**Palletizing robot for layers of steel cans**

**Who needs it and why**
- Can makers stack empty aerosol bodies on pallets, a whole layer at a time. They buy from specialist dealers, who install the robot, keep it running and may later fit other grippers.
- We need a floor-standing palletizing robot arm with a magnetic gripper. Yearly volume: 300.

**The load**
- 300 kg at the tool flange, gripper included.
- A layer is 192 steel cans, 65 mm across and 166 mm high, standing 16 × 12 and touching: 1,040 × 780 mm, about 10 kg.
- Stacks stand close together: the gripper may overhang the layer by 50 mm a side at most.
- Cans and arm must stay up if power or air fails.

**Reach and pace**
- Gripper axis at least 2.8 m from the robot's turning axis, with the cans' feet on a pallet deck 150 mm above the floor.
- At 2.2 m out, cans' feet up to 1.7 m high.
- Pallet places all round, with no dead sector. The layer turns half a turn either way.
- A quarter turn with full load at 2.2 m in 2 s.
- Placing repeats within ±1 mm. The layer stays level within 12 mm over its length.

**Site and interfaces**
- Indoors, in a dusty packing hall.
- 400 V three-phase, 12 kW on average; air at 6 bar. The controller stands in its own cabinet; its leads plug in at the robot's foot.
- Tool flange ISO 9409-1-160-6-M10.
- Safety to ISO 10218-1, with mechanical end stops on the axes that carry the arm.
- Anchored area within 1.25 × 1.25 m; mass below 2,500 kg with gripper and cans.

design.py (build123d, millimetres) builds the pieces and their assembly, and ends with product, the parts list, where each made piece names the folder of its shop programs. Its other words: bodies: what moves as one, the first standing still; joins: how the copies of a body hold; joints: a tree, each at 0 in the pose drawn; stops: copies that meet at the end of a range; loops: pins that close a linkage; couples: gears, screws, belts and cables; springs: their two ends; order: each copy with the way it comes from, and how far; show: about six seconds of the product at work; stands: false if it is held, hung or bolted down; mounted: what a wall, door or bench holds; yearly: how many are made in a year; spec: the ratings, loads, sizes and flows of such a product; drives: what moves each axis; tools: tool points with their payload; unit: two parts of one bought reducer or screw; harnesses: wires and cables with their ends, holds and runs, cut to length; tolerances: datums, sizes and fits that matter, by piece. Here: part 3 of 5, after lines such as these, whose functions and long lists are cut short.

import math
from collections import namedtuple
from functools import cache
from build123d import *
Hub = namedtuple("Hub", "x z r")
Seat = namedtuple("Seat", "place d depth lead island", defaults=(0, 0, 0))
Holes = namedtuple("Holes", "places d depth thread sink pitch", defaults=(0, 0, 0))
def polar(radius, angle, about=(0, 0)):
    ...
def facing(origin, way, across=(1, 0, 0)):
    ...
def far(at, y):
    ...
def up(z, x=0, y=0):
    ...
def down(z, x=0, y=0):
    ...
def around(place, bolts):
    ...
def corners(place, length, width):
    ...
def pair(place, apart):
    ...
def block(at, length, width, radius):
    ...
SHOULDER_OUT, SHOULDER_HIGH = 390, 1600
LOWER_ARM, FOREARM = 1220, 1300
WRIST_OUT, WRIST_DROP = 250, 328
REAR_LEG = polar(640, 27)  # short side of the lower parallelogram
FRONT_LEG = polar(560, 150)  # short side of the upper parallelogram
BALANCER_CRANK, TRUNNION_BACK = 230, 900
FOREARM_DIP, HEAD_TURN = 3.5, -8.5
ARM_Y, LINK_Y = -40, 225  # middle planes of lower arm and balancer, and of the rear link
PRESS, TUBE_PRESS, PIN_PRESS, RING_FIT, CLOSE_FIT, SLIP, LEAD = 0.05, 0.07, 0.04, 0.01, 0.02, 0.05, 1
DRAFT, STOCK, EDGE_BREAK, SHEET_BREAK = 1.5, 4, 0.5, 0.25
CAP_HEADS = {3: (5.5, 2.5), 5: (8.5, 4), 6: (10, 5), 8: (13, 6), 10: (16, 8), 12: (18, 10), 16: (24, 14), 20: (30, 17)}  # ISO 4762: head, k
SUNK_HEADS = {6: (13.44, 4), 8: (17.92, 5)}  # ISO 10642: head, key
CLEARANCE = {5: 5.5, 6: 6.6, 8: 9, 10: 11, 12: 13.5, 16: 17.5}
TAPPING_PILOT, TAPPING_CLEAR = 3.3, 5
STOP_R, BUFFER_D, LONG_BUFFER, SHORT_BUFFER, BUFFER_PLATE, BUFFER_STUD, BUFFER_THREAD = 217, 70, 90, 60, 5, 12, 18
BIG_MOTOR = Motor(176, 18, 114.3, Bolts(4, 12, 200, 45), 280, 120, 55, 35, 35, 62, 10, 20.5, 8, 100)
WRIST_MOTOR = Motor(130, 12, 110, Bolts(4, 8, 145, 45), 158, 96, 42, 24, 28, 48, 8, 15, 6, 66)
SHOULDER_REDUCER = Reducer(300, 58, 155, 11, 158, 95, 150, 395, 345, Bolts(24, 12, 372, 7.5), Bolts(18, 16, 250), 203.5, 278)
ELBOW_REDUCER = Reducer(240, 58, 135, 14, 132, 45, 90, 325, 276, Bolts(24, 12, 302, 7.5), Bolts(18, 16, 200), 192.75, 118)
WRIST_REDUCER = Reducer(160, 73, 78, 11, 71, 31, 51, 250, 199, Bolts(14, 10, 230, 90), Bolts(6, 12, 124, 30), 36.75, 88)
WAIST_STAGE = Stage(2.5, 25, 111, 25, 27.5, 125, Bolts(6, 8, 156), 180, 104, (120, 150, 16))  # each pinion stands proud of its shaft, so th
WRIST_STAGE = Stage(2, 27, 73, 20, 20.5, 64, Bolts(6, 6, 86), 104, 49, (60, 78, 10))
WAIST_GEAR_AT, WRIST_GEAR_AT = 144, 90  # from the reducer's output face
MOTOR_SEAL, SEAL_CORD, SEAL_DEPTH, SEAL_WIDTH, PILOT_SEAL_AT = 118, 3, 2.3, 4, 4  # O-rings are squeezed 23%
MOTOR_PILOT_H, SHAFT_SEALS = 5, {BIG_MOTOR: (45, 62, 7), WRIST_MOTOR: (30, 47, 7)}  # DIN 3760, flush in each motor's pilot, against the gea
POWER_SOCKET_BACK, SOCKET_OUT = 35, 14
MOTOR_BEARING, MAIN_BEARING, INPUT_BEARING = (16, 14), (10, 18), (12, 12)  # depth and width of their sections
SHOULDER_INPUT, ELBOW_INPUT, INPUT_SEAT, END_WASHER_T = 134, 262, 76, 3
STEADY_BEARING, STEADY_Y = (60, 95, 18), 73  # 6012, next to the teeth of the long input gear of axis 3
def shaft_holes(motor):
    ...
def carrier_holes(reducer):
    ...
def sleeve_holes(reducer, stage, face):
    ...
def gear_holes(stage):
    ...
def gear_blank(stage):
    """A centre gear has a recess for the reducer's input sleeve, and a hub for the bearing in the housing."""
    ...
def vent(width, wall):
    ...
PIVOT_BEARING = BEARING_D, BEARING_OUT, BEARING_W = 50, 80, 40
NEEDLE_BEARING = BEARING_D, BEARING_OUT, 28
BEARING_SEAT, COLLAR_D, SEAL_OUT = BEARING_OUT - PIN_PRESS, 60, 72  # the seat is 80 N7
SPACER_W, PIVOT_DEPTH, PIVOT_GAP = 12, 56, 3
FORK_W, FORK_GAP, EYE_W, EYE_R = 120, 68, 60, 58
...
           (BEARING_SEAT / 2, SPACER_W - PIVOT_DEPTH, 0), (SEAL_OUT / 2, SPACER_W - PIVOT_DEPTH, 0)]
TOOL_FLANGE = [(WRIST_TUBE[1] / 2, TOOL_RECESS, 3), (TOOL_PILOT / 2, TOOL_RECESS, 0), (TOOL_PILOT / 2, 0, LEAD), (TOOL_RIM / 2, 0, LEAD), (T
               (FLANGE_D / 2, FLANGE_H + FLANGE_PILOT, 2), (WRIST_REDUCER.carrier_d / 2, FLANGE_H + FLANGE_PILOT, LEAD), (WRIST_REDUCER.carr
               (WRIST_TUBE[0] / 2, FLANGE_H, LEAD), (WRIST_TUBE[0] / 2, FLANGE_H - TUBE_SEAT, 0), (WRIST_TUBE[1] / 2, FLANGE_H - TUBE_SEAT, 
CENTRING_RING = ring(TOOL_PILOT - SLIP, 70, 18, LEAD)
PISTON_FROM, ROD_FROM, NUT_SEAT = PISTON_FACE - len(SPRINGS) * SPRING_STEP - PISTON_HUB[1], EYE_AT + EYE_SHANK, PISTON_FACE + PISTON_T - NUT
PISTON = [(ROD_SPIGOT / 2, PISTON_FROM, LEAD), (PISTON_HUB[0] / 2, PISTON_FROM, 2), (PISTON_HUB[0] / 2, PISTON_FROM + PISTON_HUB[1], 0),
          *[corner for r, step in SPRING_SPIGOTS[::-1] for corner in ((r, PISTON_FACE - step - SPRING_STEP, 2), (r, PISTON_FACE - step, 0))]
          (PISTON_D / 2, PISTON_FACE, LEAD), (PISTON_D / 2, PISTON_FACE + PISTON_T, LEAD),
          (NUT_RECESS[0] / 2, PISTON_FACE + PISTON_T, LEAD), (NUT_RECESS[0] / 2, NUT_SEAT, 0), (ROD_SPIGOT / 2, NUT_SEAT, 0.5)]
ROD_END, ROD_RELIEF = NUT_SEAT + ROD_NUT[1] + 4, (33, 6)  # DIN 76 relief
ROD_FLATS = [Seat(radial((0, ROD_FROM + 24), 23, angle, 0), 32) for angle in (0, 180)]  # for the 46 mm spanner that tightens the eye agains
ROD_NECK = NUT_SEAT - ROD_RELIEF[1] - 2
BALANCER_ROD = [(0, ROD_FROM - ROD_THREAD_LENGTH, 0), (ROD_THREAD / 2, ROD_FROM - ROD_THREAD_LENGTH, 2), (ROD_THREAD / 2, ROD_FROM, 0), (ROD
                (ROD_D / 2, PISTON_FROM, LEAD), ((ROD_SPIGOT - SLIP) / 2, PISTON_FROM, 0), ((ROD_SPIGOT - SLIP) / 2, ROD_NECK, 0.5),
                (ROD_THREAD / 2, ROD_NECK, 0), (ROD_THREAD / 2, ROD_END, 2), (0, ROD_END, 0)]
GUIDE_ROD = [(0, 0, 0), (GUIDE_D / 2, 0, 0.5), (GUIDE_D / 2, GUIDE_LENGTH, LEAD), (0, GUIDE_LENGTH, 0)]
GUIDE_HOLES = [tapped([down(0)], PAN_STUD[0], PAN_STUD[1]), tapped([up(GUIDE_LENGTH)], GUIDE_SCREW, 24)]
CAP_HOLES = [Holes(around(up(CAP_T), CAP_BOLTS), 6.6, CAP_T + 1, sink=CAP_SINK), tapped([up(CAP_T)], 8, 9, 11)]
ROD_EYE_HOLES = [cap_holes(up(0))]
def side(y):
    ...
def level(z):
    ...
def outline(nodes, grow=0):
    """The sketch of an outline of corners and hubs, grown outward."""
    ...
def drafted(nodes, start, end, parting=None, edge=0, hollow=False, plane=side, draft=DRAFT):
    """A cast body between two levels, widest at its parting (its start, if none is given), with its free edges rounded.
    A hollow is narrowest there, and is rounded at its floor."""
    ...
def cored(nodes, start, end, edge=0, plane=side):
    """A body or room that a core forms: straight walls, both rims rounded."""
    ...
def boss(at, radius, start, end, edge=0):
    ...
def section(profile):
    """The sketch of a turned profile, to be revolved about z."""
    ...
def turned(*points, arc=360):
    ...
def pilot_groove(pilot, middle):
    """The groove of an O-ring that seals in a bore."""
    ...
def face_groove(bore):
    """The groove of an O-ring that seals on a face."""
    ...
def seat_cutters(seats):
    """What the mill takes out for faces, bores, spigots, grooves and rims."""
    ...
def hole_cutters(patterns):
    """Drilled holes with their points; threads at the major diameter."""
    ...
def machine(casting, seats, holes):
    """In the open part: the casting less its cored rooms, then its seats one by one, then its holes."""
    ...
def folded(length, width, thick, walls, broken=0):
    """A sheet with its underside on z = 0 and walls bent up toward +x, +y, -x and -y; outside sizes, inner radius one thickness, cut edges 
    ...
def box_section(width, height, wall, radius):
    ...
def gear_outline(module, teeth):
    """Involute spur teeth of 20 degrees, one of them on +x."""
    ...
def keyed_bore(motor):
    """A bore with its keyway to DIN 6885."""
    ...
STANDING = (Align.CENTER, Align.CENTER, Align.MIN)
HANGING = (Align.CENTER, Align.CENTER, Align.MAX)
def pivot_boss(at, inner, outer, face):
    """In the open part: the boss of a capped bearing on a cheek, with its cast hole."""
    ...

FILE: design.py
def lower_arm_casting():
    with BuildPart() as socket:
        add(drafted([(SOCKET_X + x, SOCKET_Z + z, 6) for x, z in ((-36, -12), (36, -12), (36, 28), (-36, 22))], ARM_RECESS + 2, DRUM_FACE - STOCK))
        split(bisect_by=Plane(GLAND_SEAT), keep=Keep.BOTTOM)
    with BuildPart() as body:
        # Near half: its edge ribs rise from the flat face to the elbow drum
        add(drafted(ARM_OUTLINE, ARM_PARTING, DRUM_FACE - 30))
        ramp = [(DRUM_FACE - 60, -300, 0), (ARM_NEAR, -300, 0), (ARM_NEAR, RIB_FROM, 1200), (DRUM_FACE - 12, RIB_TO, 300), (DRUM_FACE - 12, LOWER_ARM + 300, 0), (DRUM_FACE - 60, LOWER_ARM + 300, 0)]
        extrude(Plane.YZ * outline(ramp), amount=300, both=True, mode=Mode.SUBTRACT)
        fillet([edge for edge in body.edges() if max((edge @ end).Y for end in (0, 1)) < ARM_NEAR + 1 and not (edge.geom_type == GeomType.LINE and abs((edge % 0).X) > 0.999)], 7)
        split(bisect_by=side(DRUM_FACE - STOCK), keep=Keep.BOTTOM)
        add(drafted(ARM_CHANNEL, ARM_RECESS, DRUM_FACE - 10, edge=5, hollow=True, draft=1), mode=Mode.SUBTRACT)
        add(socket.part)
        for ear in pair(GLAND_GUARD_AT, GLAND_GUARD[0] - GLAND_EAR + 4):
            add(drafted(block((ear.position.X, ear.position.Z + 14), GLAND_EAR, GLAND_GUARD[1] + 32, 8), ARM_RECESS + 2, DRUM_FACE))
        # Elbow drum, with the pad for the reducer's screws and the slot for the cables
        add(drafted([Hub(*ELBOW, ELBOW_ROOM_R)], DRUM_FLOOR, DRUM_FACE - 10, edge=6, hollow=True, draft=1.1), mode=Mode.SUBTRACT)
        add(boss(ELBOW, 124, DRUM_FLOOR, DRUM_PAD - STOCK))
        add(drafted([Hub(*ELBOW, 76)], DRUM_FLOOR + 9, DRUM_PAD - STOCK, edge=5, hollow=True), mode=Mode.SUBTRACT)
        add(drafted(CABLE_SLOT, ARM_PARTING, DRUM_FLOOR - 8, hollow=True), mode=Mode.SUBTRACT)
        # Far half, the fork for the balancer's eye, and the boss of the stub pin
        add(drafted(ARM_BACK, ARM_PARTING, ARM_FAR, edge=12))
        add(drafted([Hub(0, 0, FOOT_RELIEF[0])], ARM_FAR - FOOT_RELIEF[1], ARM_FAR, edge=6, hollow=True, draft=5), mode=Mode.SUBTRACT)
        add(drafted(EAR, NEAR_EAR_Y[1], NEAR_EAR_Y[0], edge=7))
        add(drafted(EAR, *FAR_EAR_Y, edge=7))
        add(boss(CRANK, PAD_R, NEAR_EAR_Y[0], ARM_NEAR - STOCK))
        add(boss(CRANK, 43, FAR_EAR_Y[1], ARM_Y + FORK_W / 2 + STOCK))
        add(boss(CRANK, 57, NEAR_EAR_Y[1], ARM_PARTING - 2, edge=5))
        add(drafted(HEEL, NEAR_EAR_Y[1], ARM_PARTING - 4))
        add(drafted(FOOT_LUG, *FOOT_LUG_Y))
        add(drafted(ELBOW_POST, ARM_PARTING, ARM_FAR - 2))
        add(drafted([Hub(0, 0, 66)], ARM_NEAR, CHEEK_FACE + PIVOT_DEPTH - STOCK, draft=12))
        add(drafted([Hub(*CRANK, BEARING_OUT / 2 - 2 * STOCK)], ARM_NEAR + WASHER_ROOM - STOCK, ARM_NEAR - STOCK, edge=4, hollow=True, draft=4), mode=Mode.SUBTRACT)
        for window in FOOT_WINDOWS:
            add(drafted(window, FOOT_ROOM_Y[0], ARM_NEAR, hollow=True, draft=6), mode=Mode.SUBTRACT)
    with BuildPart() as room:
        add(drafted(ARM_ROOM, ARM_RECESS + ARM_WALL, ARM_FAR - ARM_WALL, ARM_PARTING, edge=8))
        add(drafted([Hub(0, 0, FOOT_R - ARM_WALL - 2)], *FOOT_ROOM_Y, ARM_PARTING, edge=8))
        add(drafted([Hub(0, 0, 44)], FOOT_ROOM_Y[0], FOOT_ROOM_Y[0] - 50, edge=8, draft=12))
        for at in FOOT_DIMPLES:
            add(drafted([Hub(*at, DIMPLE[0] / 2)], FOOT_ROOM_Y[1], FOOT_ROOM_Y[1] + DIMPLE[1], draft=10))
        add(cored(FOOT_THROAT, FOOT_ROOM_Y[0] + 14, FOOT_ROOM_Y[1] - 10, edge=6))
        add(cored(NECK_ROOM, ARM_RECESS + ARM_WALL + 2, ARM_PARTING - ARM_WALL - 2, edge=6))
        add(cored(ROD_SLOT, ARM_PARTING - 1, FAR_EAR_Y[0]))
        with BuildSketch(Plane.YZ):
            for height, length in ARM_WINDOWS:
                with Locations((ARM_Y, height)):
                    SlotOverall(length, ARM_WINDOW_W, rotation=90)
        extrude(amount=FOOT_R, both=True)
        with BuildSketch(Plane.YZ):
            with Locations((ARM_Y, 0)):
                SlotOverall(116, ARM_WINDOW_W, rotation=90)
        extrude(amount=-FOOT_R - 10)
    return body.part, [room.part]


def make_lower_arm():
    with BuildPart() as arm:
        machine(lower_arm_casting(), ARM_SEATS, ARM_TOOLING + ARM_HOLES + ARM_REAMED)
    return arm.part


def forearm_casting():
    parting, gap = HUB_SEAT - STOCK, TIP_HALF - TIP_BOSS
    with BuildPart() as tie:
        with BuildSketch(Plane.XZ):
            Rectangle(TIP_TIE_R + TIP_TIE_COVE, 2 * gap, align=(Align.MIN, Align.CENTER))
            with Locations((TIP_TIE_R, 0)):
                RectangleRounded(TIP_R, 2 * gap, TIP_TIE_COVE, align=(Align.MIN, Align.CENTER), mode=Mode.SUBTRACT)
        revolve(axis=Axis.Z)
    with BuildPart() as body:
        add(drafted(BEAM_OUTLINE, -BEAM_HALF, BEAM_HALF, parting, edge=14))
        add(drafted(REDUCER_NOTCH, parting, -BEAM_HALF - 1, hollow=True, draft=1.1), mode=Mode.SUBTRACT)
        for way in (-1, 1):
            add(boss(TIP, TIP_PAD_R, way * BEAM_HALF, way * (TIP_HALF + STOCK)))
        add(drafted(block((LIFTING_AT[0], LIFTING_AT[1] - 20), LIFTING_BOSS, 40, 6), parting - LIFTING_BOSS / 2, parting + LIFTING_BOSS / 2, parting, edge=5))
        add(drafted(TIP_RECESS, TIP_RECESS_DEPTH - BEAM_HALF, -BEAM_HALF, hollow=True, draft=20), mode=Mode.SUBTRACT)
        add(drafted(TAIL_LUG, parting, TAIL_LUG_TO, edge=3))
        add(drafted(CHIN_LUG, parting, BEAM_HALF - 2))
        # Hub and neck, with the groove that takes the cables of motor 3 under the bell crank's bearing
        add(boss((0, 0), 156, BEAM_HALF, HUB_BACK, edge=6))
        add(boss((0, 0), NECK_R, HUB_BACK, CRANK_FACE + STOCK))
        add(boss((0, 0), CRANK_BEARING[0] / 2 + STOCK, CRANK_FACE + STOCK, SPIGOT_END + STOCK))
        add(drafted([Hub(*NECK_CABLE, CABLE_GROOVE / 2 - 2), Hub(0, 170, CABLE_GROOVE / 2 - 2)], HUB_BACK + 10, SPIGOT_END + STOCK, edge=6, hollow=True), mode=Mode.SUBTRACT)
    with BuildPart() as room:
        inside = BEAM_HALF - BEAM_WALL
        add(drafted(BEAM_ROOM, -inside, inside, parting, edge=6))
        add(cored(NOSE, -inside, inside, edge=NOSE_ROUND))
        add(cored(block((0, (parting - inside) / 2), HUB_OPENING[0], parting + inside, HUB_OPENING[1]), ELBOW_REDUCER.pilot / 2, ROOT_CABLE[1], plane=level))
        add(cored([Hub(*ROOT_CABLE, CABLE_WAY_R)], -inside, inside))
        add(cored(TAIL_LUG, parting, BEAM_HALF), mode=Mode.SUBTRACT)
        for way in (-1, 1):
            add(boss(TIP, 46, way * inside, way * (TIP_HALF - TIP_BOSS), edge=6), mode=Mode.SUBTRACT)
        add(tie.part.moved(far(TIP, 0)), mode=Mode.SUBTRACT)
        with BuildSketch(*[Plane((x, 0, z)).rotated((0, -BEAM_SLOPE, 0)) for x, z in BEAM_WINDOWS]):
            SlotOverall(*BEAM_WINDOW)
        extrude(amount=25, both=True)
    with BuildPart() as gear_room:
        add(drafted([Hub(0, 0, ELBOW_REDUCER.pilot / 2 - STOCK + 1)], parting - 5, STEADY_WEB[0], edge=4))
        add(cored([Hub(0, 0, STEADY_BEARING[1] / 2 - STOCK - 1)], *STEADY_WEB))
        add(cored([Hub(0, 0, NECK_BORE / 2 - STOCK)], STEADY_WEB[1], SPIGOT_END + 10))
    return body.part, [room.part, gear_room.part]


def make_forearm():
    with BuildPart() as forearm:
        machine(forearm_casting(), FOREARM_SEATS + FOREARM_RIMS, FOREARM_TOOLING + FOREARM_HOLES + FOREARM_REAMED)
    return forearm.part

def bell_crank_casting():
    with BuildPart() as body:
        add(drafted(BELL_CRANK, LINK_Y - CRANK_HALF, LINK_Y + CRANK_HALF, LINK_Y, edge=7))
        for pocket in CRANK_POCKETS:
            for way in (-1, 1):
                add(drafted(pocket, LINK_Y + way * CRANK_WEB, LINK_Y + way * CRANK_HALF, edge=7, hollow=True, draft=5), mode=Mode.SUBTRACT)
        for at, radius in (((0, 0), 177), *CRANK_EYES):
            add(boss(at, radius, LINK_Y - CRANK_HALF, CRANK_FACE - STOCK))
        add(boss(REAR_LEG, EYE_R - 10, LINK_Y + CRANK_HALF, LINK_Y + EYE_W / 2))
        add(drafted(CRANK_POST, LINK_Y, CRANK_POST_TO - STOCK))
        add(boss((0, 0), 182, LINK_Y + CRANK_HALF, CRANK_BACK, edge=3))
        add(drafted([Hub(0, 0, RETAINER[1] / 2)], CRANK_FACE - STOCK, CRANK_BACK, LINK_Y, hollow=True), mode=Mode.SUBTRACT)
    return body.part, []


def make_bell_crank():
    with BuildPart() as crank:
        machine(bell_crank_casting(), CRANK_SEATS + CRANK_RIMS, CRANK_TOOLING + CRANK_HOLES)
    return crank.part


def rear_link_casting():
    inside = LINK_HALF - LINK_WALL
    with BuildPart() as body:
        add(drafted(REAR_LINK, -LINK_HALF, LINK_HALF, 0, edge=8))
        for way in (-1, 1):
            for at in ((0, 0), ELBOW):
                add(boss(at, LINK_PAD_R, way * LINK_HALF, way * (FORK_W / 2 + STOCK)))
            for at in LINK_HOLES:
                add(drafted([Hub(*at, LINK_HOLE_R)], way * inside, way * LINK_HALF, hollow=True, draft=5), mode=Mode.SUBTRACT)
    with BuildPart() as room:
        add(drafted(LINK_ROOM, -inside, inside, 0, edge=2.5))
        for way in (-1, 1):
            for at in ((0, 0), ELBOW):
                add(boss(at, 48, way * inside, way * FORK_GAP / 2, edge=5), mode=Mode.SUBTRACT)
    return body.part, [room.part]


def make_rear_link():
    with BuildPart() as link:
        machine(rear_link_casting(), LINK_SEATS + LINK_RIMS, LINK_TOOLING)
    return link.part


def wrist_casting():
    inner, outer = WRIST_CHEEK
    middle, between = (inner + NEAR_INSIDE) / 2, inner - NEAR_INSIDE
    with BuildPart() as sill:
        add(cored(WRIST_SILL, NEAR_INSIDE, inner))
        with BuildSketch(Plane.YZ):
            with Locations((middle, SILL_TOP)):
                RectangleRounded(between, 4 * SILL_COVE, SILL_COVE, align=(Align.CENTER, Align.MIN))
        extrude(amount=WRIST_OUT, both=True, mode=Mode.SUBTRACT)
        with BuildSketch():
            with Locations((SILL_END, middle)):
                RectangleRounded(4 * SILL_COVE, between, SILL_COVE, align=(Align.MIN, Align.CENTER))
        extrude(amount=WRIST_UNDERSIDE, mode=Mode.SUBTRACT)
    with BuildPart() as body:
        add(drafted(WRIST_NEAR, NEAR_INSIDE, -outer, edge=6))
        for window in WRIST_NEAR_WINDOWS:
            add(drafted(window, NEAR_INSIDE, -outer, hollow=True, draft=3), mode=Mode.SUBTRACT)
        add(drafted(WRIST_TAB, NEAR_INSIDE, 1 - outer, edge=5))
        add(cored(WRIST_PAN, NEAR_INSIDE, inner))
        add(sill.part)
        extrude(Plane.YZ.offset(LIP_X[0]) * outline(LIP_KNEE), amount=LIP_X[1] - LIP_X[0])
        for angle in WRIST_LUGS:
            add(drafted([Hub(*polar(WRIST_LUG_OUT, angle, (AXIS_4, 0)), WRIST_LUG_R)], WRIST_FLOOR - 2, WRIST_LUG_TO, edge=4, plane=level, draft=0.5))
        add(drafted(WRIST_FAR, inner, outer, edge=6))
        add(drafted(WRIST_FAR_WINDOW, inner, outer, hollow=True, draft=4), mode=Mode.SUBTRACT)
        add(drafted(WRIST_RIB, inner, WRIST_RIB_Y, edge=4))
        for way in (-1, 1):
            pivot_boss((0, 0), way * inner, way * outer, way * WRIST_FACE)
        add(boss(FRONT_LEG, 46, inner, WRIST_FACE - 57, edge=5))
        add(boss(FRONT_LEG, ROD_PAD_R, outer, WRIST_FACE + STOCK))
        # Seat of reducer 4, and the gear case above it
        add(cored([Hub(AXIS_4, 0, WRIST_RING_R)], WRIST_SEAT - STOCK, WRIST_RING_TOP, plane=level))
        add(drafted(GEAR_CASE, WRIST_FLOOR - 2, WRIST_TOP, edge=3, plane=level, draft=0.5))
        with BuildSketch(level(WRIST_TOP)):
            with Locations((MOTOR_4_X, 0)):
                RectangleRounded(MOTOR_4_PAD, MOTOR_4_PAD, 12)
            with Locations((AXIS_4, 0)):
                Circle(WRIST_SEAL_PAD_R)
        extrude(amount=MOTOR_4_Z + STOCK - WRIST_TOP)
    with BuildPart() as room:
        add(cored(WRIST_ROOM, *WRIST_ROOM_Z, edge=4, plane=level))
        with Locations(*around(up(WRIST_PAD, MOTOR_4_X), WRIST_MOTOR.bolts)):
            Cylinder(12, 20, align=STANDING, mode=Mode.SUBTRACT)
        with Locations(*around(up(WRIST_RING_TOP, AXIS_4), WRIST_REDUCER.case_bolts)):  # bosses keep the holes under the pinion blind
            Cylinder(12, 20, align=HANGING, mode=Mode.SUBTRACT)
        with Locations((AXIS_4, 0, WRIST_BEARING_Z - STOCK)):
            Cylinder(WRIST_STAGE.bearing[1] / 2 + 10, 20, align=STANDING, mode=Mode.SUBTRACT)
        add(cored([Hub(AXIS_4, 0, WRIST_REDUCER.pilot / 2 - STOCK)], WRIST_SEAT - 10, WRIST_SEAT + 19, plane=level))
        add(cored([Hub(AXIS_4, 0, WRIST_REDUCER.carrier_d / 2 + 4)], WRIST_SEAT, WRIST_RING_TOP + 3, plane=level))
        add(cored([Hub(AXIS_4, 0, WRIST_SEAL[1] / 2 - STOCK)], WRIST_RING_TOP, MOTOR_4_Z + 10, plane=level))
        add(cored([Hub(MOTOR_4_X, 0, 44)], WRIST_RING_TOP, MOTOR_4_Z + 10, plane=level))
    return body.part, [room.part]


def make_wrist():
    with BuildPart() as wrist:
        machine(wrist_casting(), WRIST_SEATS + WRIST_RIMS, WRIST_TOOLING + WRIST_HOLES + WRIST_REAMED)
    return wrist.part


def balancer_can_casting():
    with BuildPart() as body:
        revolve(Plane.XZ * outline(CAN_SECTION), Axis.Z)
        for way in (-1, 1):
            add(drafted([Hub(0, 0, 56)], way * (CAN_R - 20), way * (TRUNNION_HALF + STOCK), draft=15))
    with BuildPart() as room:
        revolve(Plane.XZ * outline(CAN_ROOM), Axis.Z)
    return body.part, [room.part]


def make_balancer_can():
    with BuildPart() as can:
        machine(balancer_can_casting(), CAN_SEATS + CAN_RIMS, CAN_TOOLING + CAN_HOLES)
    return can.part


def balancer_head_casting():
    with BuildPart() as body:
        revolve(Plane.XZ * outline(HEAD_SECTION), Axis.Z)
    return body.part, [cored([Hub(0, 0, SLEEVE_SEAT / 2 - STOCK)], GUIDE_FROM - STOCK, GUIDE_TO + STOCK, plane=level)]


def make_balancer_head():
    with BuildPart() as head:
        machine(balancer_head_casting(), HEAD_SEATS, HEAD_TOOLING + HEAD_HOLES)
    return head.part


# ================================================================ Turned and milled pieces


def make_turned(profile, holes=()):
    with BuildPart() as piece:
        revolve(section(profile), Axis.Z)
        if holes:
            add(hole_cutters(holes), mode=Mode.SUBTRACT)
    return piece.part


def make_stub_pin():
    return make_turned(STUB_PIN, STUB_PIN_HOLES)


def make_stop_pin():
    return make_turned(LEVER_PIN)


def make_guide_sleeve():
    return make_turned(GUIDE_SLEEVE)


def make_pivot_spacer():
    return make_turned(PIVOT_SPACER)


def make_distance_ring():
    return make_turned(DISTANCE_RING)


def make_pivot_cap():
    return make_turned(PIVOT_CAP, CAP_HOLES)


def make_fork_pin():
    return make_turned(FORK_PIN, FORK_PIN_HOLES)


def make_fork_sleeve():
    return make_turned(FORK_SLEEVE)


def make_pin_washer():
    return make_turned(PIN_WASHER)


def make_waist_cable_tube():
    return make_turned(WAIST_CABLE_TUBE)


def make_wrist_cable_tube():
    return make_turned(WRIST_CABLE_TUBE)


def make_centring_ring():
    return make_turned(CENTRING_RING)


def make_balancer_piston():
    return make_turned(PISTON)


def make_guide_rod():
    return make_turned(GUIDE_ROD, GUIDE_HOLES)


def make_balancer_rod():
    with BuildPart() as rod:
        add(make_turned(BALANCER_ROD))
        with BuildSketch(level(ROD_FROM), level(ROD_NECK + ROD_RELIEF[1])):
            Circle(ROD_THREAD / 2)
            Circle(ROD_RELIEF[0] / 2, mode=Mode.SUBTRACT)
        extrude(amount=-ROD_RELIEF[1], mode=Mode.SUBTRACT)
        add(seat_cutters(ROD_FLATS), mode=Mode.SUBTRACT)
    return rod.part


def make_balancer_eye():
    with BuildPart() as eye:
        machine((cored(BALANCER_EYE, -EYE_W / 2, EYE_W / 2), []), EYE_SEATS, EYE_HOLES)
        add(hole_cutters(EYE_LOCK_HOLES), mode=Mode.SUBTRACT)
    return eye.part


def make_rod_eye():
    with BuildPart() as eye:
        add(make_turned(ROD_EYE, ROD_EYE_HOLES))
        split(bisect_by=Plane.YZ.offset(ROD_FLAT), keep=Keep.BOTTOM)
    return eye.part


def make_elbow_motor_flange():
    with BuildPart() as flange:
        machine((make_turned(MOTOR_FLANGE), [pilot_groove(NECK_BORE, -NECK_PILOT / 2)]), MOTOR_FLANGE_SEATS, MOTOR_FLANGE_TOOLING + MOTOR_FLANGE_HOLES)
    return flange.part


def make_tool_flange():
    with BuildPart() as flange:
        machine((make_turned(TOOL_FLANGE), []), FLANGE_SEATS, FLANGE_TOOLING + FLANGE_HOLES + FLANGE_DOWEL + FLANGE_MASTER)
    return flange.part


def make_pinion(stage, motor):
    with BuildPart() as pinion:
        extrude(gear_outline(stage.module, stage.pinion), amount=stage.pinion_width)
        extrude(keyed_bore(motor), amount=stage.pinion_width, mode=Mode.SUBTRACT)
        add(seat_cutters([Seat(face, motor.shaft, 2 * LEAD, LEAD) for face in (down(0), up(stage.pinion_width))]), mode=Mode.SUBTRACT)
    return pinion.part


def make_centre_gear(stage):
    with BuildPart() as gear:
        extrude(gear_outline(stage.module, stage.wheel), amount=stage.width)
        Cylinder(stage.sleeve_d / 2, stage.width, align=STANDING, mode=Mode.SUBTRACT)
        revolve(section([(min(r, stage.sleeve_d / 2), z, chamfer_) for r, z, chamfer_ in gear_blank(stage)]), Axis.Z)
        add(hole_cutters(gear_holes(stage)), mode=Mode.SUBTRACT)
    return gear.part


def make_waist_pinion():
    return make_pinion(WAIST_STAGE, BIG_MOTOR)


def make_wrist_pinion():
    return make_pinion(WRIST_STAGE, WRIST_MOTOR)


def make_waist_centre_gear():
    return make_centre_gear(WAIST_STAGE)


def make_wrist_centre_gear():
    return make_centre_gear(WRIST_STAGE)


# ================================================================ Sawn pieces


def make_box_length(width, height, wall, radius, length):
    with BuildPart() as tube:
        extrude(box_section(width, height, wall, radius), amount=length / 2, both=True)
        add(hole_cutters(vent(width, wall)), mode=Mode.SUBTRACT)
    return tube.part


def make_tube(outside, bore, length):
    with BuildPart() as tube:
        with BuildSketch():
            Circle(outside / 2)
            Circle(bore / 2, mode=Mode.SUBTRACT)
        extrude(amount=length)
    return tube.part


def make_pedestal_leg():
    return make_box_length(LEG, LEG, LEG_WALL, LEG_R, LEG_LENGTH)


def make_long_beam():
    return make_box_length(*BEAM, BEAM_T, BEAM_R, LONG_BEAM)


def make_cross_beam():
    return make_box_length(*BEAM, BEAM_T, BEAM_R, CROSS_BEAM)


def make_rod_tube():
    return make_tube(ROD_TUBE, ROD_TUBE - 2 * ROD_WALL, FOREARM - 2 * ROD_FLAT)


def make_balancer_tube():
    return make_tube(TUBE_D, TUBE_D - 2 * TUBE_WALL, TUBE_TO - TUBE_FROM)


def make_stop_lever():
    with BuildPart() as lever:
        with Locations((0, -LEVER_ABOVE)):
            Box(LEVER[0], LEVER[2], LEVER[1], align=(Align.CENTER, Align.MIN, Align.MIN))
        add(hole_cutters(LEVER_HOLES), mode=Mode.SUBTRACT)
    return lever.part


def make_spring(name):
    spring = SPRINGS[name]
    return make_tube(spring.outside, spring.outside - 2 * spring.wire, FITTED[name])


def make_outer_spring():
    return make_spring("Outer spring")


def make_middle_spring():
    return make_spring("Middle spring")


def make_inner_spring():
    return make_spring("Inner spring")


# ================================================================ Plate and sheet


def punch(places, d):
    """In the open sketch: round holes."""
    with Locations(*places):
        Circle(d / 2, mode=Mode.SUBTRACT)


def make_floor_plate():
    with BuildPart() as plate:
        with BuildSketch():
            RectangleRounded(*FLOOR_PLATE, 40)
            for at, length, width in FLOOR_WINDOWS:
                with Locations(at):
                    RectangleRounded(length, width, 40, mode=Mode.SUBTRACT)
            punch(ANCHORS, ANCHOR_HOLE)
        extrude(amount=FLOOR_T)
        chamfer(plate.faces().filter_by(Axis.Z).edges(), EDGE_BREAK)
        add(hole_cutters(FLOOR_HOLES), mode=Mode.SUBTRACT)
    return plate.part


def make_top_plate():
    with BuildPart() as plate:
        with BuildSketch():
            RectangleRounded(TOP_PLATE, TOP_PLATE, TOP_CORNER)
            punch([(0, 0)], BASE_SPIGOT + 1)
        extrude(amount=TOP_STOCK)
        chamfer(plate.faces().filter_by(Axis.Z).edges(), EDGE_BREAK)
        add(seat_cutters([*TOP_SEATS, TOP_RIM]), mode=Mode.SUBTRACT)
        add(hole_cutters(TOP_TOOLING + TOP_HOLES + TOP_DOWELS + TOP_EXITS), mode=Mode.SUBTRACT)
    return plate.part


def make_gusset():
    with BuildPart() as gusset:
        with BuildSketch():
            Polygon(*GUSSET, align=None)
        extrude(amount=GUSSET_T)
    return gusset.part


def make_cable_post():
    with BuildPart() as post:
        with BuildSketch() as sketch:
            Rectangle(POST_W, POST_H, align=(Align.CENTER, Align.MIN))
            fillet(sketch.vertices().group_by(Axis.Y)[-1], 10)
            punch([(y, FOOT_CLIP_Z - FLOOR_T) for y in WAIST_WAYS], 10)
        extrude(amount=GUSSET_T)
    return post.part


def make_connector_box():
    with BuildPart() as box:
        add(folded(*BOX_FOLDS))
        add(hole_cutters(BOX_HOLES), mode=Mode.SUBTRACT)
    return box.part


def make_box_side():
    with BuildPart() as wall:
        with BuildSketch() as sketch:
            Rectangle(BOX[0], BOX_H, align=(Align.CENTER, Align.MIN))
            fillet(sketch.vertices().group_by(Axis.Y)[0], 2 * BOX_T)
        extrude(amount=BOX_T)
        chamfer(wall.faces().filter_by(Axis.Z).edges(), SHEET_BREAK)
    return wall.part


def make_rim_plate(thick, opening=True, holes=True, broken=SHEET_BREAK):
    with BuildPart() as plate:
        with BuildSketch():
            RectangleRounded(*RIM, 8)
            if opening:
                RectangleRounded(*RIM_OPENING, 10, mode=Mode.SUBTRACT)
            if holes:
                punch(LID_SCREWS, 6)
        extrude(amount=thick)
        if broken:
            chamfer(plate.faces().filter_by(Axis.Z).edges(), broken)
    return plate.part


def make_box_rim():
    with BuildPart() as rim:
        add(make_rim_plate(RIM_T, holes=False))
        add(hole_cutters(RIM_HOLES), mode=Mode.SUBTRACT)
    return rim.part

def make_lid_gasket():
    return make_rim_plate(GASKET_T, broken=0)


def make_connector_lid():
    return make_rim_plate(BOX_T, opening=False)


def make_gland_guard():
    with BuildPart() as plate:
        with BuildSketch():
            RectangleRounded(*GLAND_GUARD, 8)
            with Locations((0, -GLAND_GUARD[1] / 2)):
                RectangleRounded(GLAND_NOTCH[0], 2 * GLAND_NOTCH[1], 4, mode=Mode.SUBTRACT)
            punch(GLAND_GUARD_SCREWS, 6.6)
        extrude(amount=GLAND_GUARD_T)
    return plate.part


def make_waist_cable_plate():
    with BuildPart() as plate:
        with BuildSketch():
            RectangleRounded(*WAIST_PLATE, 10)
            for y, d in zip(WAIST_WAYS, (MAIN_GROMMET_HOLE, GROMMET_HOLE)):
                punch([(0, y)], d)
            punch(pair(up(0), WAIST_PLATE_SCREWS), 6.6)
        extrude(amount=WAIST_PLATE_T)
    return plate.part


def make_port_plate():
    with BuildPart() as plate:
        with BuildSketch():
            RectangleRounded(*PORT_PLATE, 8)
            punch(PORT_SCREWS, 6.6)
            punch([PORT_ON_PLATE], CONDUIT_D)
            punch(around(PORT_ON_PLATE, ELBOW_SCREWS), 4.5)
        extrude(amount=PORT_PLATE_T)
    return plate.part


def make_conduit_bracket():
    with BuildPart() as bracket:
        add(folded(*BRACKET_FOLDS))
        add(hole_cutters(BRACKET_HOLES), mode=Mode.SUBTRACT)
    return bracket.part


def cover_bead(height):
    """What lies under the bead's skin at this height in the sheet."""
    with BuildPart() as bead:
        with BuildSketch(level(BEAD_H - BEAD_R)):
            with Locations((0, BEAD_AT)):
                SlotCenterToCenter(BEAD_LENGTH, 2 * (BEAD_R + height))
            split(bisect_by=side(BEAD_AT))
        revolve(axis=Axis((0, BEAD_AT, BEAD_H - BEAD_R), (1, 0, 0)))
        split(bisect_by=level(height))
    return bead.part


def make_elbow_cover():
    with BuildPart() as cover:
        with BuildSketch():
            Circle(COVER_R)
            punch(COVER_SCREWS, CLEARANCE[5])
        extrude(amount=COVER_T)
        chamfer(cover.edges().sort_by(SortBy.LENGTH)[-2:], SHEET_BREAK)
        add(cover_bead(COVER_T))
        add(cover_bead(0), mode=Mode.SUBTRACT)
    return cover.part


def make_bearing_retainer():
    with BuildPart() as retainer:
        with BuildSketch():
            Circle(RETAINER[0] / 2)
            punch([(0, 0)], RETAINER[1])
        extrude(amount=RETAINER_T)
        add(hole_cutters(RETAINER_HOLES), mode=Mode.SUBTRACT)
    return retainer.part


def make_zero_dog():
    with BuildPart() as dog:
        Box(*DOG, align=STANDING)
        add(hole_cutters(DOG_HOLES + DOG_REAMED), mode=Mode.SUBTRACT)
        add(seat_cutters(DOG_SEATS), mode=Mode.SUBTRACT)
    return dog.part


def make_adapter_top():
    with BuildPart() as plate:
        with BuildSketch():
            RectangleRounded(ADAPTER, ADAPTER, 8)
            punch([(0, 0)], ADAPTER_BORE)
        extrude(amount=ADAPTER_TOP_T)
        add(seat_cutters(ADAPTER_SEATS) + hole_cutters(ADAPTER_TOOLING + ADAPTER_HOLES + ADAPTER_DOWEL), mode=Mode.SUBTRACT)
    return plate.part


def make_adapter_side():
    width, height = ADAPTER_SIDE[0] - 2 * ADAPTER_POST, ADAPTER_SIDE[1] - 2 * ADAPTER_BAND
    with BuildSketch() as windows:
        Rectangle(width, height)
        for hand in (-1, 1):
            Rectangle(2 * height, ADAPTER_BRACE, rotation=hand * math.degrees(math.atan2(height, width)), mode=Mode.SUBTRACT)
        fillet(windows.vertices(), 4)
    with BuildPart() as plate:
        with BuildSketch():
            Rectangle(*ADAPTER_SIDE)
            add(windows.sketch, mode=Mode.SUBTRACT)
        extrude(amount=ADAPTER_SIDE_T)
        chamfer(plate.faces().filter_by(Axis.Z).edges(), SHEET_BREAK)
    return plate.part


def make_adapter_foot():
    with BuildPart() as plate:
        with BuildSketch():
            RectangleRounded(ADAPTER_FOOT, ADAPTER_FOOT, 30)
            RectangleRounded(ADAPTER_OPENING, ADAPTER_OPENING, 10, mode=Mode.SUBTRACT)
            punch(ADAPTER_SCREWS, 11)
        extrude(amount=ADAPTER_FOOT_T)
        chamfer(plate.faces().filter_by(Axis.Z).edges(), SHEET_BREAK)
    return plate.part


def make_head_deck():
    with BuildPart() as plate:
        with BuildSketch():
            RectangleRounded(*HEAD_DECK, 20)
            punch([(0, 0)], 3 * CYLINDER_ROD)
            punch(corners(up(0), CYLINDER_SCREWS, CYLINDER_SCREWS), 17.5)
            punch(GUIDES, CLEARANCE[GUIDE_SCREW])
        extrude(amount=HEAD_DECK_T)
        chamfer(plate.faces().filter_by(Axis.Z).edges(), SHEET_BREAK)
        add(hole_cutters(DECK_HOLES), mode=Mode.SUBTRACT)
    return plate.part


def make_beam_tab():
    with BuildPart() as tab:
        with BuildSketch():
            with Locations((0, TAB_ABOVE - TAB[1] / 2)):
                RectangleRounded(*TAB, 5)
        extrude(amount=TAB_T)
        add(hole_cutters(TAB_THREADS), mode=Mode.SUBTRACT)
    return tab.part


def make_magnet_carrier():
    with BuildPart() as plate:
        with BuildSketch():
            RectangleRounded(*CARRIER, 20)
            punch([(0, 0)], 22)
            with Locations(*CARRIER_WINDOWS):
                RectangleRounded(*CARRIER_WINDOW, 20, mode=Mode.SUBTRACT)
            punch(CARRIER_SCREWS, 11)
            punch([SENSOR_AT], SIGHT_HOLE)
        extrude(amount=CARRIER_T)
        add(seat_cutters(CARRIER_SEATS) + hole_cutters(CARRIER_TOOLING), mode=Mode.SUBTRACT)
    return plate.part


def make_long_guard():
    with BuildPart() as guard:
        add(folded(*LONG_GUARD_FOLDS, SHEET_BREAK))
        add(hole_cutters(LONG_GUARD_HOLES), mode=Mode.SUBTRACT)
    return guard.part


def make_short_guard():
    with BuildPart() as guard:
        add(folded(*SHORT_GUARD_FOLDS, SHEET_BREAK))
        add(hole_cutters(SHORT_GUARD_HOLES), mode=Mode.SUBTRACT)
    return guard.part


def make_stripper_pan():
    with BuildPart() as pan:
        add(folded(*PAN_FOLDS, SHEET_BREAK))
        add(hole_cutters(PAN_HOLES), mode=Mode.SUBTRACT)
        chamfer(pan.edges().filter_by(GeomType.CIRCLE).sort_by(SortBy.RADIUS)[-2:], SHEET_BREAK)
    return pan.part


def make_pan_hanger():
    with BuildPart() as strap:
        with BuildSketch():
            with Locations((0, STRAP_TOP - CROSS_Z - STRAP[1] / 2)):
                RectangleRounded(*STRAP, 4)
            with Locations(*[(0, z) for z in TAB_HOLES]):
                SlotOverall(*STRAP_SLOT, rotation=90, mode=Mode.SUBTRACT)
        extrude(amount=STRAP_T)
    return strap.part


# ================================================================ Bought units


def journal(motor):
    return 5 * math.ceil((motor.shaft + 6) / 5)


def socket_mouths(motor):
    """Where the power plug and the encoder plug go in."""
    out = motor.square / 2 + SOCKET_OUT
    return [facing(at, (1, 0, 0), (0, 1, 0)) for at in ((out, 16, motor.length - POWER_SOCKET_BACK), (out, -26, motor.length + motor.cap_length / 2))]


def make_motor_case(motor):
    room, bearing, clear = motor.square / 2 - 8, journal(motor) / 2 + MOTOR_BEARING[0], journal(motor) / 2 + 0.5
    front, rear = motor_bearings(motor)
    nose, (_, seal_d, seal_w) = -MOTOR_PILOT_H, SHAFT_SEALS[motor]
    with BuildPart() as case:
        with BuildSketch():
            RectangleRounded(motor.square, motor.square, 12)
            punch(around(up(0), motor.bolts), CLEARANCE[motor.bolts.size])
        extrude(amount=motor.flange)
        with BuildSketch() as body:
            RegularPolygon(motor.square / 2 - 2, 8, major_radius=False, rotation=22.5)
            fillet(body.vertices(), 6)
        extrude(amount=motor.length)
        revolve(section([(0, nose, 0), ((motor.pilot - SLIP) / 2, nose, 0.5), ((motor.pilot - SLIP) / 2, 0, 0), (0, 0, 0)]), Axis.Z)
        with Locations(socket_mouths(motor)[0]):
            Cylinder(13, SOCKET_OUT, align=HANGING)
            with Locations((0, 0, -8)):
                Box(38, 44, 14, align=HANGING)
        add(turned((0, nose), (seal_d / 2, nose), (seal_d / 2, nose + seal_w), (clear, nose + seal_w),
                   (clear, front), (bearing, front), (bearing, front + MOTOR_BEARING[1]), (room, front + MOTOR_BEARING[1]), (room, rear), (bearing, rear),
                   (bearing, rear + MOTOR_BEARING[1] + 1), (clear, rear + MOTOR_BEARING[1] + 1), (clear, motor.length), (0, motor.length)), mode=Mode.SUBTRACT)
        add(face_groove(MOTOR_SEAL), mode=Mode.SUBTRACT)
    return case.part


def motor_bearings(motor):
    return 4, motor.length - MOTOR_BEARING[1] - 4


def motor_stack(motor):
    return 26, motor.length - 74


def make_motor_bearing(motor):
    return make_turned(ring(journal(motor) + 2 * MOTOR_BEARING[0], journal(motor) + SLIP, MOTOR_BEARING[1]))


def make_motor_stator(motor):
    (start, end), gap, room = motor_stack(motor), motor.rotor_d / 2 + 1, motor.square / 2 - 8
    return turned((gap, start), (gap + 4, start - 6), (room - 6, start - 6), (room, start), (room, end), (room - 6, end + 10), (gap + 4, end + 10), (gap, end))


def make_motor_brake(motor):
    end = motor_bearings(motor)[1]
    return make_turned([(r, end - 36 + z, c) for r, z, c in ring(motor.square - 30, journal(motor) + 1, 36, 2)])


def make_motor_encoder(motor):
    return make_turned([(r, motor.length + z, c) for r, z, c in ring(motor.cap_d - 30, 13, motor.cap_length - 14, 2)])


def make_encoder_cap(motor):
    with BuildPart() as cap:
        with BuildSketch(level(motor.length)) as sketch:
            RegularPolygon(motor.cap_d / 2, 8, major_radius=False, rotation=22.5)
            fillet(sketch.vertices(), 12)
        extrude(amount=motor.cap_length)
        fillet(cap.edges().group_by(Axis.Z)[-1], 7)
        with Locations(socket_mouths(motor)[1]):
            Cylinder(10, SOCKET_OUT, align=HANGING)
            with Locations((0, 0, -8)):
                Box(28, 26, motor.square / 3, align=HANGING)
        with Locations((0, 0, motor.length)):
            Cylinder(motor.cap_d / 2 - 4, motor.cap_length - 4, align=STANDING, mode=Mode.SUBTRACT)
    return cap.part


def make_motor_rotor(motor):
    (start, end), shaft, seat, rotor = motor_stack(motor), motor.shaft / 2, journal(motor) / 2, motor.rotor_d / 2
    with BuildPart() as piece:
        revolve(section([(0, -motor.reach, 0), (shaft, -motor.reach, LEAD), (shaft, -motor.shoulder, 0), (seat, -motor.shoulder, 0), (seat, start, 0), (rotor, start, 0), (rotor, end, 0),
                         (seat, end, 0), (seat, motor.length - 2, 0), (6, motor.length - 2, 0), (6, motor.length + 22, 0), (0, motor.length + 22, 0)]), Axis.Z)
        with Locations((0, 0, 2 - motor.reach)):  # key, DIN 6885
            Box(motor.key_top, motor.key, motor.reach - motor.shoulder - 4, align=(Align.MIN, Align.CENTER, Align.MIN))
        add(hole_cutters(shaft_holes(motor)), mode=Mode.SUBTRACT)
    return piece.part


def main_bearings(reducer):
    return reducer.case_from + 3, reducer.case_to - MAIN_BEARING[1] - 3


def make_reducer_case(reducer, threads=None):
    bore, body, rim = reducer.carrier_d / 2 + 0.5, (reducer.pilot - SLIP) / 2, reducer.flange_d / 2
    with BuildPart() as case:
        revolve(section([(bore, reducer.case_from, 0), (body, reducer.case_from, LEAD), (body, reducer.flange_from, 0), (rim, reducer.flange_from, LEAD), (rim, reducer.flange_to, LEAD),
                         (body, reducer.flange_to, 0), (body, reducer.case_to, LEAD), (bore, reducer.case_to, 0)]), Axis.Z)
        with Locations(*[(0, 0, z) for z in main_bearings(reducer)]):
            Cylinder(reducer.carrier_d / 2 + MAIN_BEARING[0], MAIN_BEARING[1], align=STANDING, mode=Mode.SUBTRACT)
        add(pilot_groove(reducer.pilot, reducer.flange_to + PILOT_SEAL_AT), mode=Mode.SUBTRACT)
        bolts = reducer.case_bolts
        add(hole_cutters(threads or [Holes(around(up(reducer.flange_to), bolts), CLEARANCE[bolts.size], reducer.flange_to - reducer.flange_from)]), mode=Mode.SUBTRACT)
    return case.part


def make_main_bearing(reducer):
    return make_turned(ring(reducer.carrier_d + 2 * MAIN_BEARING[0], reducer.carrier_d - MAIN_BEARING[0] + SLIP, MAIN_BEARING[1]))


def input_bearing(reducer):
    return up(reducer.length - 2 * INPUT_BEARING[1])


def make_input_bearing(reducer, play=0):
    """The ball bearing of a hollow reducer's input; with play, its seat."""
    return turned(*[(r, z - play) for r, z, _ in ring(reducer.bore + INPUT_BEARING[0], reducer.bore - INPUT_BEARING[0] - play, INPUT_BEARING[1] + 2 * play)])


def make_reducer_carrier(reducer, grip=0, hollow=False):
    """The output member: tapped, or with a grip, bored through for screws from the input side."""
    with BuildPart() as carrier:
        revolve(section(ring(reducer.carrier_d - SLIP, reducer.bore, reducer.length, LEAD)), Axis.Z)
        with Locations(*[(0, 0, z - SLIP) for z in main_bearings(reducer)]):
            add(make_tube(reducer.carrier_d + 2, reducer.carrier_d - MAIN_BEARING[0], MAIN_BEARING[1] + 2 * SLIP), mode=Mode.SUBTRACT)
        add(face_groove(reducer.face_seal), mode=Mode.SUBTRACT)
        if hollow:
            add(input_bearing(reducer) * make_input_bearing(reducer), mode=Mode.SUBTRACT)
        if grip:
            places, size = around(up(reducer.length), reducer.carrier_bolts), reducer.carrier_bolts.size
            add(hole_cutters([Holes(places, CLEARANCE[size], reducer.length)]), mode=Mode.SUBTRACT)
            add(seat_cutters([Seat(place, CAP_HEADS[size][0] + 2, reducer.length - grip) for place in places]), mode=Mode.SUBTRACT)
        else:
            add(hole_cutters(carrier_holes(reducer)), mode=Mode.SUBTRACT)
    return carrier.part


def make_input_sleeve(reducer, stage, face):
    bore, sun, pilot = stage.sleeve_bore / 2, reducer.bore / 2 - SLIP, (stage.pilot - SLIP) / 2
    with BuildPart() as sleeve:
        revolve(section([(bore, reducer.length - 50, 0), (sun, reducer.length - 50, LEAD), (sun, reducer.length + 1, 0), (stage.sleeve_d / 2, reducer.length + 1, 0),
                         (stage.sleeve_d / 2, face, 0), (pilot, face, 0), (pilot, face + 8, LEAD), (bore, face + 8, 0)]), Axis.Z)
        add(input_bearing(reducer) * make_input_bearing(reducer, SLIP), mode=Mode.SUBTRACT)
        add(hole_cutters(sleeve_holes(reducer, stage, face)), mode=Mode.SUBTRACT)
    return sleeve.part


def make_input_gear(length, steady=0):
    motor = BIG_MOTOR
    with BuildPart() as gear:
        revolve(section([(7.5, -length, 0), (27.5, -length, LEAD), (27.5, 35 - length, 0), (19, 40 - length, 0), (19, -INPUT_SEAT - 8, 0), (28, -INPUT_SEAT, 0), (28, -motor.shoulder, LEAD),
                         (4.5, -motor.shoulder, 0), (4.5, -INPUT_SEAT, 0), (7.5, -INPUT_SEAT, 0)]), Axis.Z)
        if steady:
            seat, width = (STEADY_BEARING[0] - RING_FIT) / 2, STEADY_BEARING[2]
            revolve(section([(10, -steady - 2, 0), (seat, -steady - 2, 2), (seat, width + 2 - steady, LEAD), (10, width + 2 - steady, 0)]), Axis.Z)
        extrude(level(-motor.reach - 2) * keyed_bore(motor), amount=motor.reach, mode=Mode.SUBTRACT)
    return gear.part


def make_bearing_ring(bore, outside, width, inner):
    """One ring of a bearing; the balls or rollers go with the inner one."""
    race, rim = (bore + outside) / 4 + (-0.02 if inner else 0.02), (bore if inner else outside) / 2
    lip = race + (-1.5 if inner else 1.5)
    return make_turned([(rim, 0, 0.8), (lip, 0, 0), (lip, 2, 0), (race, 2, 0), (race + min(3, width / 8), width / 2, 0), (race, width - 2, 0), (lip, width - 2, 0), (lip, width, 0), (rim, width, 0.8)])


def make_needle_ring(inner):
    """The inner ring is plain, and slides along the needles."""
    bore, outside, width = NEEDLE_BEARING
    return make_turned(ring(COLLAR_D - CLOSE_FIT, bore, width) if inner else ring(outside, COLLAR_D + CLOSE_FIT, width))


def make_lip_seal(shaft, outside, width):
    lip, rim = shaft / 2 - 0.3, outside / 2 + 0.1
    return turned((lip, 0), (lip + 1.5, 0), (lip + 2.5, width - 2), (rim - 1.5, width - 2), (rim - 1.5, 0), (rim, 0), (rim, width), (lip + 1.5, width), (lip, 2))


def make_o_ring(bore):
    with BuildPart() as seal:
        Torus((bore + SEAL_CORD) / 2, SEAL_CORD / 2)
    return seal.part


def make_circlip(groove, bore, thick):
    with BuildPart() as clip:
        add(make_tube(groove, bore, thick))
        Box(groove, 16, 2 * thick, align=(Align.MIN, Align.CENTER, Align.CENTER), mode=Mode.SUBTRACT)
    return clip.part


@cache
def make_cap_screw(size, length):
    head, key = CAP_HEADS[size]
    with BuildPart() as screw:
        revolve(section([(0, -length, 0), (size / 2, -length, 0.6), (size / 2, 0, 0), (head / 2, 0, 0), (head / 2, size, size / 10), (0, size, 0)]), Axis.Z)
        with BuildSketch(level(size)):
            RegularPolygon(key / 2, 6, major_radius=False)
        extrude(amount=-0.55 * size, mode=Mode.SUBTRACT)
    return screw.part


def make_countersunk_screw(size, length):
    head, key = SUNK_HEADS[size]
    with BuildPart() as screw:
        revolve(section([(0, -length, 0), (size / 2, -length, 0.6), (size / 2, (size - head) / 2, 0), (head / 2, 0, 0), (0, 0, 0)]), Axis.Z)
        with BuildSketch():
            RegularPolygon(key / 2, 6, major_radius=False)
        extrude(amount=-0.44 * size, mode=Mode.SUBTRACT)
    return screw.part


def make_screw_plug():
    with BuildPart() as plug_:
        revolve(section([(0, -7, 0), (4, -7, 0.6), (4, 0, 0), (6, 0, 0), (6, 3, 0.5), (0, 3, 0)]), Axis.Z)
        with BuildSketch(level(3)):
            RegularPolygon(2, 6, major_radius=False)
        extrude(amount=-4, mode=Mode.SUBTRACT)
    return plug_.part


def make_set_screw():
    with BuildPart() as screw:
        revolve(section([(0, -16, 0), (4, -16, 0.6), (4, 0, 0), (0, 0, 0)]), Axis.Z)
        with BuildSketch():
            RegularPolygon(2, 6, major_radius=False)
        extrude(amount=-6, mode=Mode.SUBTRACT)
    return screw.part


def make_tapping_screw(length):
    with BuildPart() as screw:
        revolve(section([(0, -length, 0), (2.1, -length, 1), (2.1, 0, 0), (4, 0, 0), (4, 3.1, 1), (0, 3.1, 0)]), Axis.Z)
        with BuildSketch(level(3.1)):
            Rectangle(4.4, 0.9)
            Rectangle(0.9, 4.4)
        extrude(amount=-1.8, mode=Mode.SUBTRACT)
    return screw.part


def make_nut(size, flats, height):
    with BuildPart() as nut:
        with BuildSketch():
            RegularPolygon(flats / 2, 6, major_radius=False)
            Circle(size / 2, mode=Mode.SUBTRACT)
        extrude(amount=height)
    return nut.part


def make_pin(d, start, end):
    return make_turned([(0, start, 0), (d / 2, start, LEAD), (d / 2, end, LEAD), (0, end, 0)])


def make_buffer_plate():
    return make_turned([(0, -BUFFER_THREAD, 0), (BUFFER_STUD / 2, -BUFFER_THREAD, 0.6), (BUFFER_STUD / 2, 0, 0), (BUFFER_D / 2, 0, 0), (BUFFER_D / 2, BUFFER_PLATE, 0), (0, BUFFER_PLATE, 0)])


def make_buffer(length):
    return make_turned([(0, BUFFER_PLATE, 0), (BUFFER_D / 2, BUFFER_PLATE, 0), (BUFFER_D / 2, length, 3), (0, length, 0)])


def make_grease_nipple():
    with BuildPart() as nipple:
        revolve(section([(0, -7, 0), (4, -7, 0.6), (4, 4, 0), (2.4, 5, 0), (2.4, 8, 0), (3.3, 9, 0), (3.3, 12, 1), (0, 12, 0)]), Axis.Z)
        with BuildSketch():
            RegularPolygon(5.5, 6, major_radius=False)
        extrude(amount=4)
    return nipple.part


def make_taper_plug():
    with BuildPart() as plug_:
        revolve(section([(0, -TAPER_LENGTH, 0), (4, -TAPER_LENGTH, 0.6), (4, 0, 0), (0, 0, 0)]), Axis.Z)  # without its taper of 1 in 16
        with BuildSketch():
            RegularPolygon(2, 6, major_radius=False)
        extrude(amount=-4, mode=Mode.SUBTRACT)
    return plug_.part


def make_grommet(hole, bundle):
    return make_turned([(bundle / 2, 2 - GROMMET_LENGTH, 1), (hole / 2 + 0.3, 2 - GROMMET_LENGTH, 1), (hole / 2 + 0.3, 0, 0), (hole / 2 + 2, 0, 0), (hole / 2 + 2, 2, 0.5), (bundle / 2, 2, 1)])


def make_cable_clip(bundle):
    """A rubber-lined clip on a tapped boss; the cables run along x."""
    with BuildPart() as clip:
        Cylinder(8, CLIP_STAND, align=STANDING)
        with Locations(Plane.YZ.shift_origin((0, 0, CLIP_STAND + bundle / 2))):
            Cylinder(bundle / 2 + 4, 20)
            Cylinder(bundle / 2, 20, mode=Mode.SUBTRACT)
        Cylinder(4, CLIP_THREAD, align=STANDING, mode=Mode.SUBTRACT)
    return clip.part


def make_conduit_elbow():
    with BuildPart() as elbow:
        with BuildSketch():
            Circle(ELBOW_D / 2)
            Circle(CONDUIT_D / 2, mode=Mode.SUBTRACT)
        revolve(axis=Axis((ELBOW_BEND, 0, 0), (0, 1, 0)), revolution_arc=90)
        extrude(elbow.faces().sort_by(Axis.X)[-1], amount=ELBOW_STRAIGHT)
        with BuildSketch():
            Circle(ELBOW_COLLAR[0] / 2)
            Circle(ELBOW_D / 2 - 5, mode=Mode.SUBTRACT)
        extrude(amount=ELBOW_COLLAR[1])
        add(hole_cutters([Holes(around(down(0), ELBOW_SCREWS), TAPPING_PILOT, ELBOW_COLLAR[1] - 3)]), mode=Mode.SUBTRACT)
    return elbow.part


def make_conduit_clamp():
    with BuildPart() as clamp:
        with BuildSketch(Plane.XZ):
            RectangleRounded(CLAMP_SCREWS + 22, CLAMP_GRIP, 4, align=(Align.CENTER, Align.MIN))
            with Locations((0, CLAMP_MIDDLE)):
                Circle(CONDUIT_D / 2 + 7)
                Circle(CONDUIT_D / 2, mode=Mode.SUBTRACT)
        extrude(amount=CLAMP_W / 2, both=True)
        add(hole_cutters([Holes(pair(up(CLAMP_GRIP), CLAMP_SCREWS), 9, CLAMP_GRIP)]), mode=Mode.SUBTRACT)
    return clamp.part


def make_conduit_gland():
    return make_turned([(BUNDLE["arm"] / 2, -18, 1), (16, -18, 0.6), (16, 0, 0), (31, 0, 1), (31, GLAND_LENGTH, 3), (CONDUIT_D / 2, GLAND_LENGTH, 0), (CONDUIT_D / 2, 14, 0), (BUNDLE["arm"] / 2, 4, 0)])


def make_panel_socket():
    """A feed-through with an M23 nose at each end."""
    return make_turned([(0, -SOCKET_INSIDE, 0), (11.5, -SOCKET_INSIDE, 1), (11.5, -10, 0), (SOCKET_THREAD / 2, -10, 0.5), (SOCKET_THREAD / 2, 0, 0),
                        (16, 0, 0), (16, 4, 1), (11.5, 4, 0), (11.5, 22, 1), (9.5, 22, 0), (9.5, 10, 0), (0, 10, 0)])


def make_air_bulkhead():
    return make_turned([(3, -AIR_INSIDE, 0), (AIR_THREAD / 2, -AIR_INSIDE, 1), (AIR_THREAD / 2, 0, 0), (14, 0, 0), (14, 7, 1), (8, 7, 0), (8, 18, 1), (3, 18, 0)])


def make_cell_holder():
    bore = CELL[0] / 2 + 0.4
    return make_turned([(0, -HOLDER_INSIDE, 0), (17, -HOLDER_INSIDE, 1), (17, -12, 0), (HOLDER_THREAD / 2, -12, 1), (HOLDER_THREAD / 2, 0, 0), (24, 0, 0), (24, 10, 1),
                        (HOLDER_CAP / 2, 10, 0), (HOLDER_CAP / 2, 0, 0), (bore, 0, 0), (bore, 2 - CELL[1], 0), (0, 2 - CELL[1], 0)])


def make_cell_cap():
    return make_turned([(0, 2, 0), (HOLDER_CAP / 2, 2, 1), (HOLDER_CAP / 2, 10, 0), (21, 10, 0), (21, 20, 2), (0, 20, 0)])


def make_encoder_board():
    with BuildPart() as board:
        with BuildSketch():
            Rectangle(*BOARD)
            punch(corners(up(0), *BOARD_HOLES), 3.2)
        extrude(amount=BOARD_T)
    return board.part


def make_cylinder_body():
    with BuildPart() as body:
        with BuildSketch():
            RectangleRounded(CYLINDER, CYLINDER, 20)
        extrude(amount=CYLINDER_H)
        add(turned((0, 0), ((CYLINDER_ROD + 0.1) / 2, 0), ((CYLINDER_ROD + 0.1) / 2, PISTON_LOW), (CYLINDER_BORE / 2, PISTON_LOW), (CYLINDER_BORE / 2, PISTON_HIGH + STROKE), (0, PISTON_HIGH + STROKE)), mode=Mode.SUBTRACT)
        add(hole_cutters(CYLINDER_HOLES), mode=Mode.SUBTRACT)
    return body.part


def make_cylinder_rod():
    piston = CYLINDER_BORE / 2 - SLIP
    return make_turned([(0, ROD_TIP, 0), (CYLINDER_ROD / 2, ROD_TIP, LEAD), (CYLINDER_ROD / 2, PISTON_LOW, 0), (piston, PISTON_LOW, LEAD), (piston, PISTON_HIGH, LEAD), (0, PISTON_HIGH, 0)], ROD_TIP_HOLES)


def make_cylinder_valve():
    with BuildPart() as valve:
        with Locations((-8, -25)):
            Box(160, 110, VALVE_H, align=STANDING)
        with Locations((-64, -48)):
            Box(48, 64, 135, align=STANDING)
        fillet(valve.edges().group_by(Axis.Z)[-1], 10)
        with Locations(*VALVE_PORTS):
            Cylinder(7, 12, align=HANGING)
        with Locations(*VALVE_SCREWS):
            Cylinder(CLEARANCE[6] / 2, VALVE_H, align=STANDING, mode=Mode.SUBTRACT)
    return valve.part


def make_can_sensor():
    return make_turned([(0, -25, 0), (SENSOR_THREAD / 2, -25, 1), (SENSOR_THREAD / 2, 0, 0), (13, 0, 0), (13, 5, 1), (9, 5, 0), (9, 30, 1), (6, 30, 0), (6, SENSOR_H, 0), (0, SENSOR_H, 0)])


def make_magnet_plate():
    with BuildPart() as plate:
        with BuildSketch():
            RectangleRounded(*MAGNET, 10)
            punch([SENSOR_AT], SIGHT_HOLE)
            punch(GUIDES, GUIDE_BUSH + 4)
        extrude(amount=MAGNET_T)
        with Locations(up(MAGNET_T)):
            Cylinder(18, 22, align=HANGING, mode=Mode.SUBTRACT)
        add(hole_cutters(MAGNET_HOLES), mode=Mode.SUBTRACT)
    return plate.part


def make_can_layer():
    wall, seam = CAN_D / 2 - 1, CAN_D / 2 + 0.2
    can = turned((0, -CAN_H), (seam, -CAN_H), (seam, 3 - CAN_H), (wall, 3 - CAN_H), (wall, -16), (16, -4), (16, 0), (0, 0))
    with BuildPart() as layer:
        with GridLocations(CAN_D, CAN_D, CANS, CAN_ROWS):
            add(can, rotation=(0, 0, 45), clean=False)
    return layer.part


# ================================================================ Places in the product
BASE_AT, COLUMN_AT, BOX_AT = up(PEDESTAL_H), up(COLUMN_Z), up(FLOOR_T, BOX_X)
ARM_AT = up(SHOULDER_HIGH, -SHOULDER_OUT)
ELBOW_AT = ARM_AT * up(LOWER_ARM)
FOREARM_AT = ELBOW_AT * Rot(0, -FOREARM_DIP, 0)
WRIST_AT = Pos((FOREARM_AT * up(0, -FOREARM)).position)
HEAD_AT = WRIST_AT * up(-WRIST_DROP, AXIS_4) * Rot(0, 0, HEAD_TURN)
LINK_AT = COLUMN_AT * up(LUG[1], LUG[0], LINK_Y)
BALANCER_AT = COLUMN_AT * facing((TRUNNION[0], ARM_Y, TRUNNION[1]), (1, 0, 0), (0, 0, -1))
BALANCER_EYE_AT = ARM_AT * up(0, BALANCER_CRANK, ARM_Y)
HALVES, QUARTERS = [Rot(0, 0, 180 * k) for k in range(2)], [Rot(0, 0, 90 * k) for k in range(4)]

REDUCER_1, REDUCER_2 = BASE_AT * down(WAIST_FACE), ARM_AT * far((0, 0), ARM_FAR - ARM_PILOT)
REDUCER_3, REDUCER_4 = FOREARM_AT * far((0, 0), ELBOW_FACE), WRIST_AT * up(FLANGE_H - WRIST_DROP, AXIS_4)
COVER_AT = REDUCER_2 * up(SHOULDER_REDUCER.flange_to)
MOTOR_FLANGE_AT = FOREARM_AT * facing((0, CRANK_FACE + CRANK_BEARING[2], 0), (0, 1, 0), (0, 0, 1))
MOTORS = [BASE_AT * MOTOR_1_FACE, COVER_AT * up(COVER_FACE), MOTOR_FLANGE_AT * up(MOTOR_FLANGE_T)]
MOTOR_4, ROTOR_4 = WRIST_AT * MOTOR_4_FACE * Rot(0, 0, -90), WRIST_AT * MOTOR_4_FACE * Rot(0, 0, 180)
PINION_1, PINION_4 = MOTORS[0] * down(-BIG_MOTOR.shoulder), ROTOR_4 * down(-WRIST_MOTOR.shoulder)
SHAFT_END_1, SHAFT_END_4 = PINION_1 * up(WAIST_STAGE.pinion_width), PINION_4 * up(WRIST_STAGE.pinion_width)
GEAR_FACE_1, GEAR_FACE_4 = REDUCER_1 * up(WAIST_GEAR_AT + WAIST_STAGE.width), REDUCER_4 * up(WRIST_GEAR_AT + WRIST_STAGE.width)
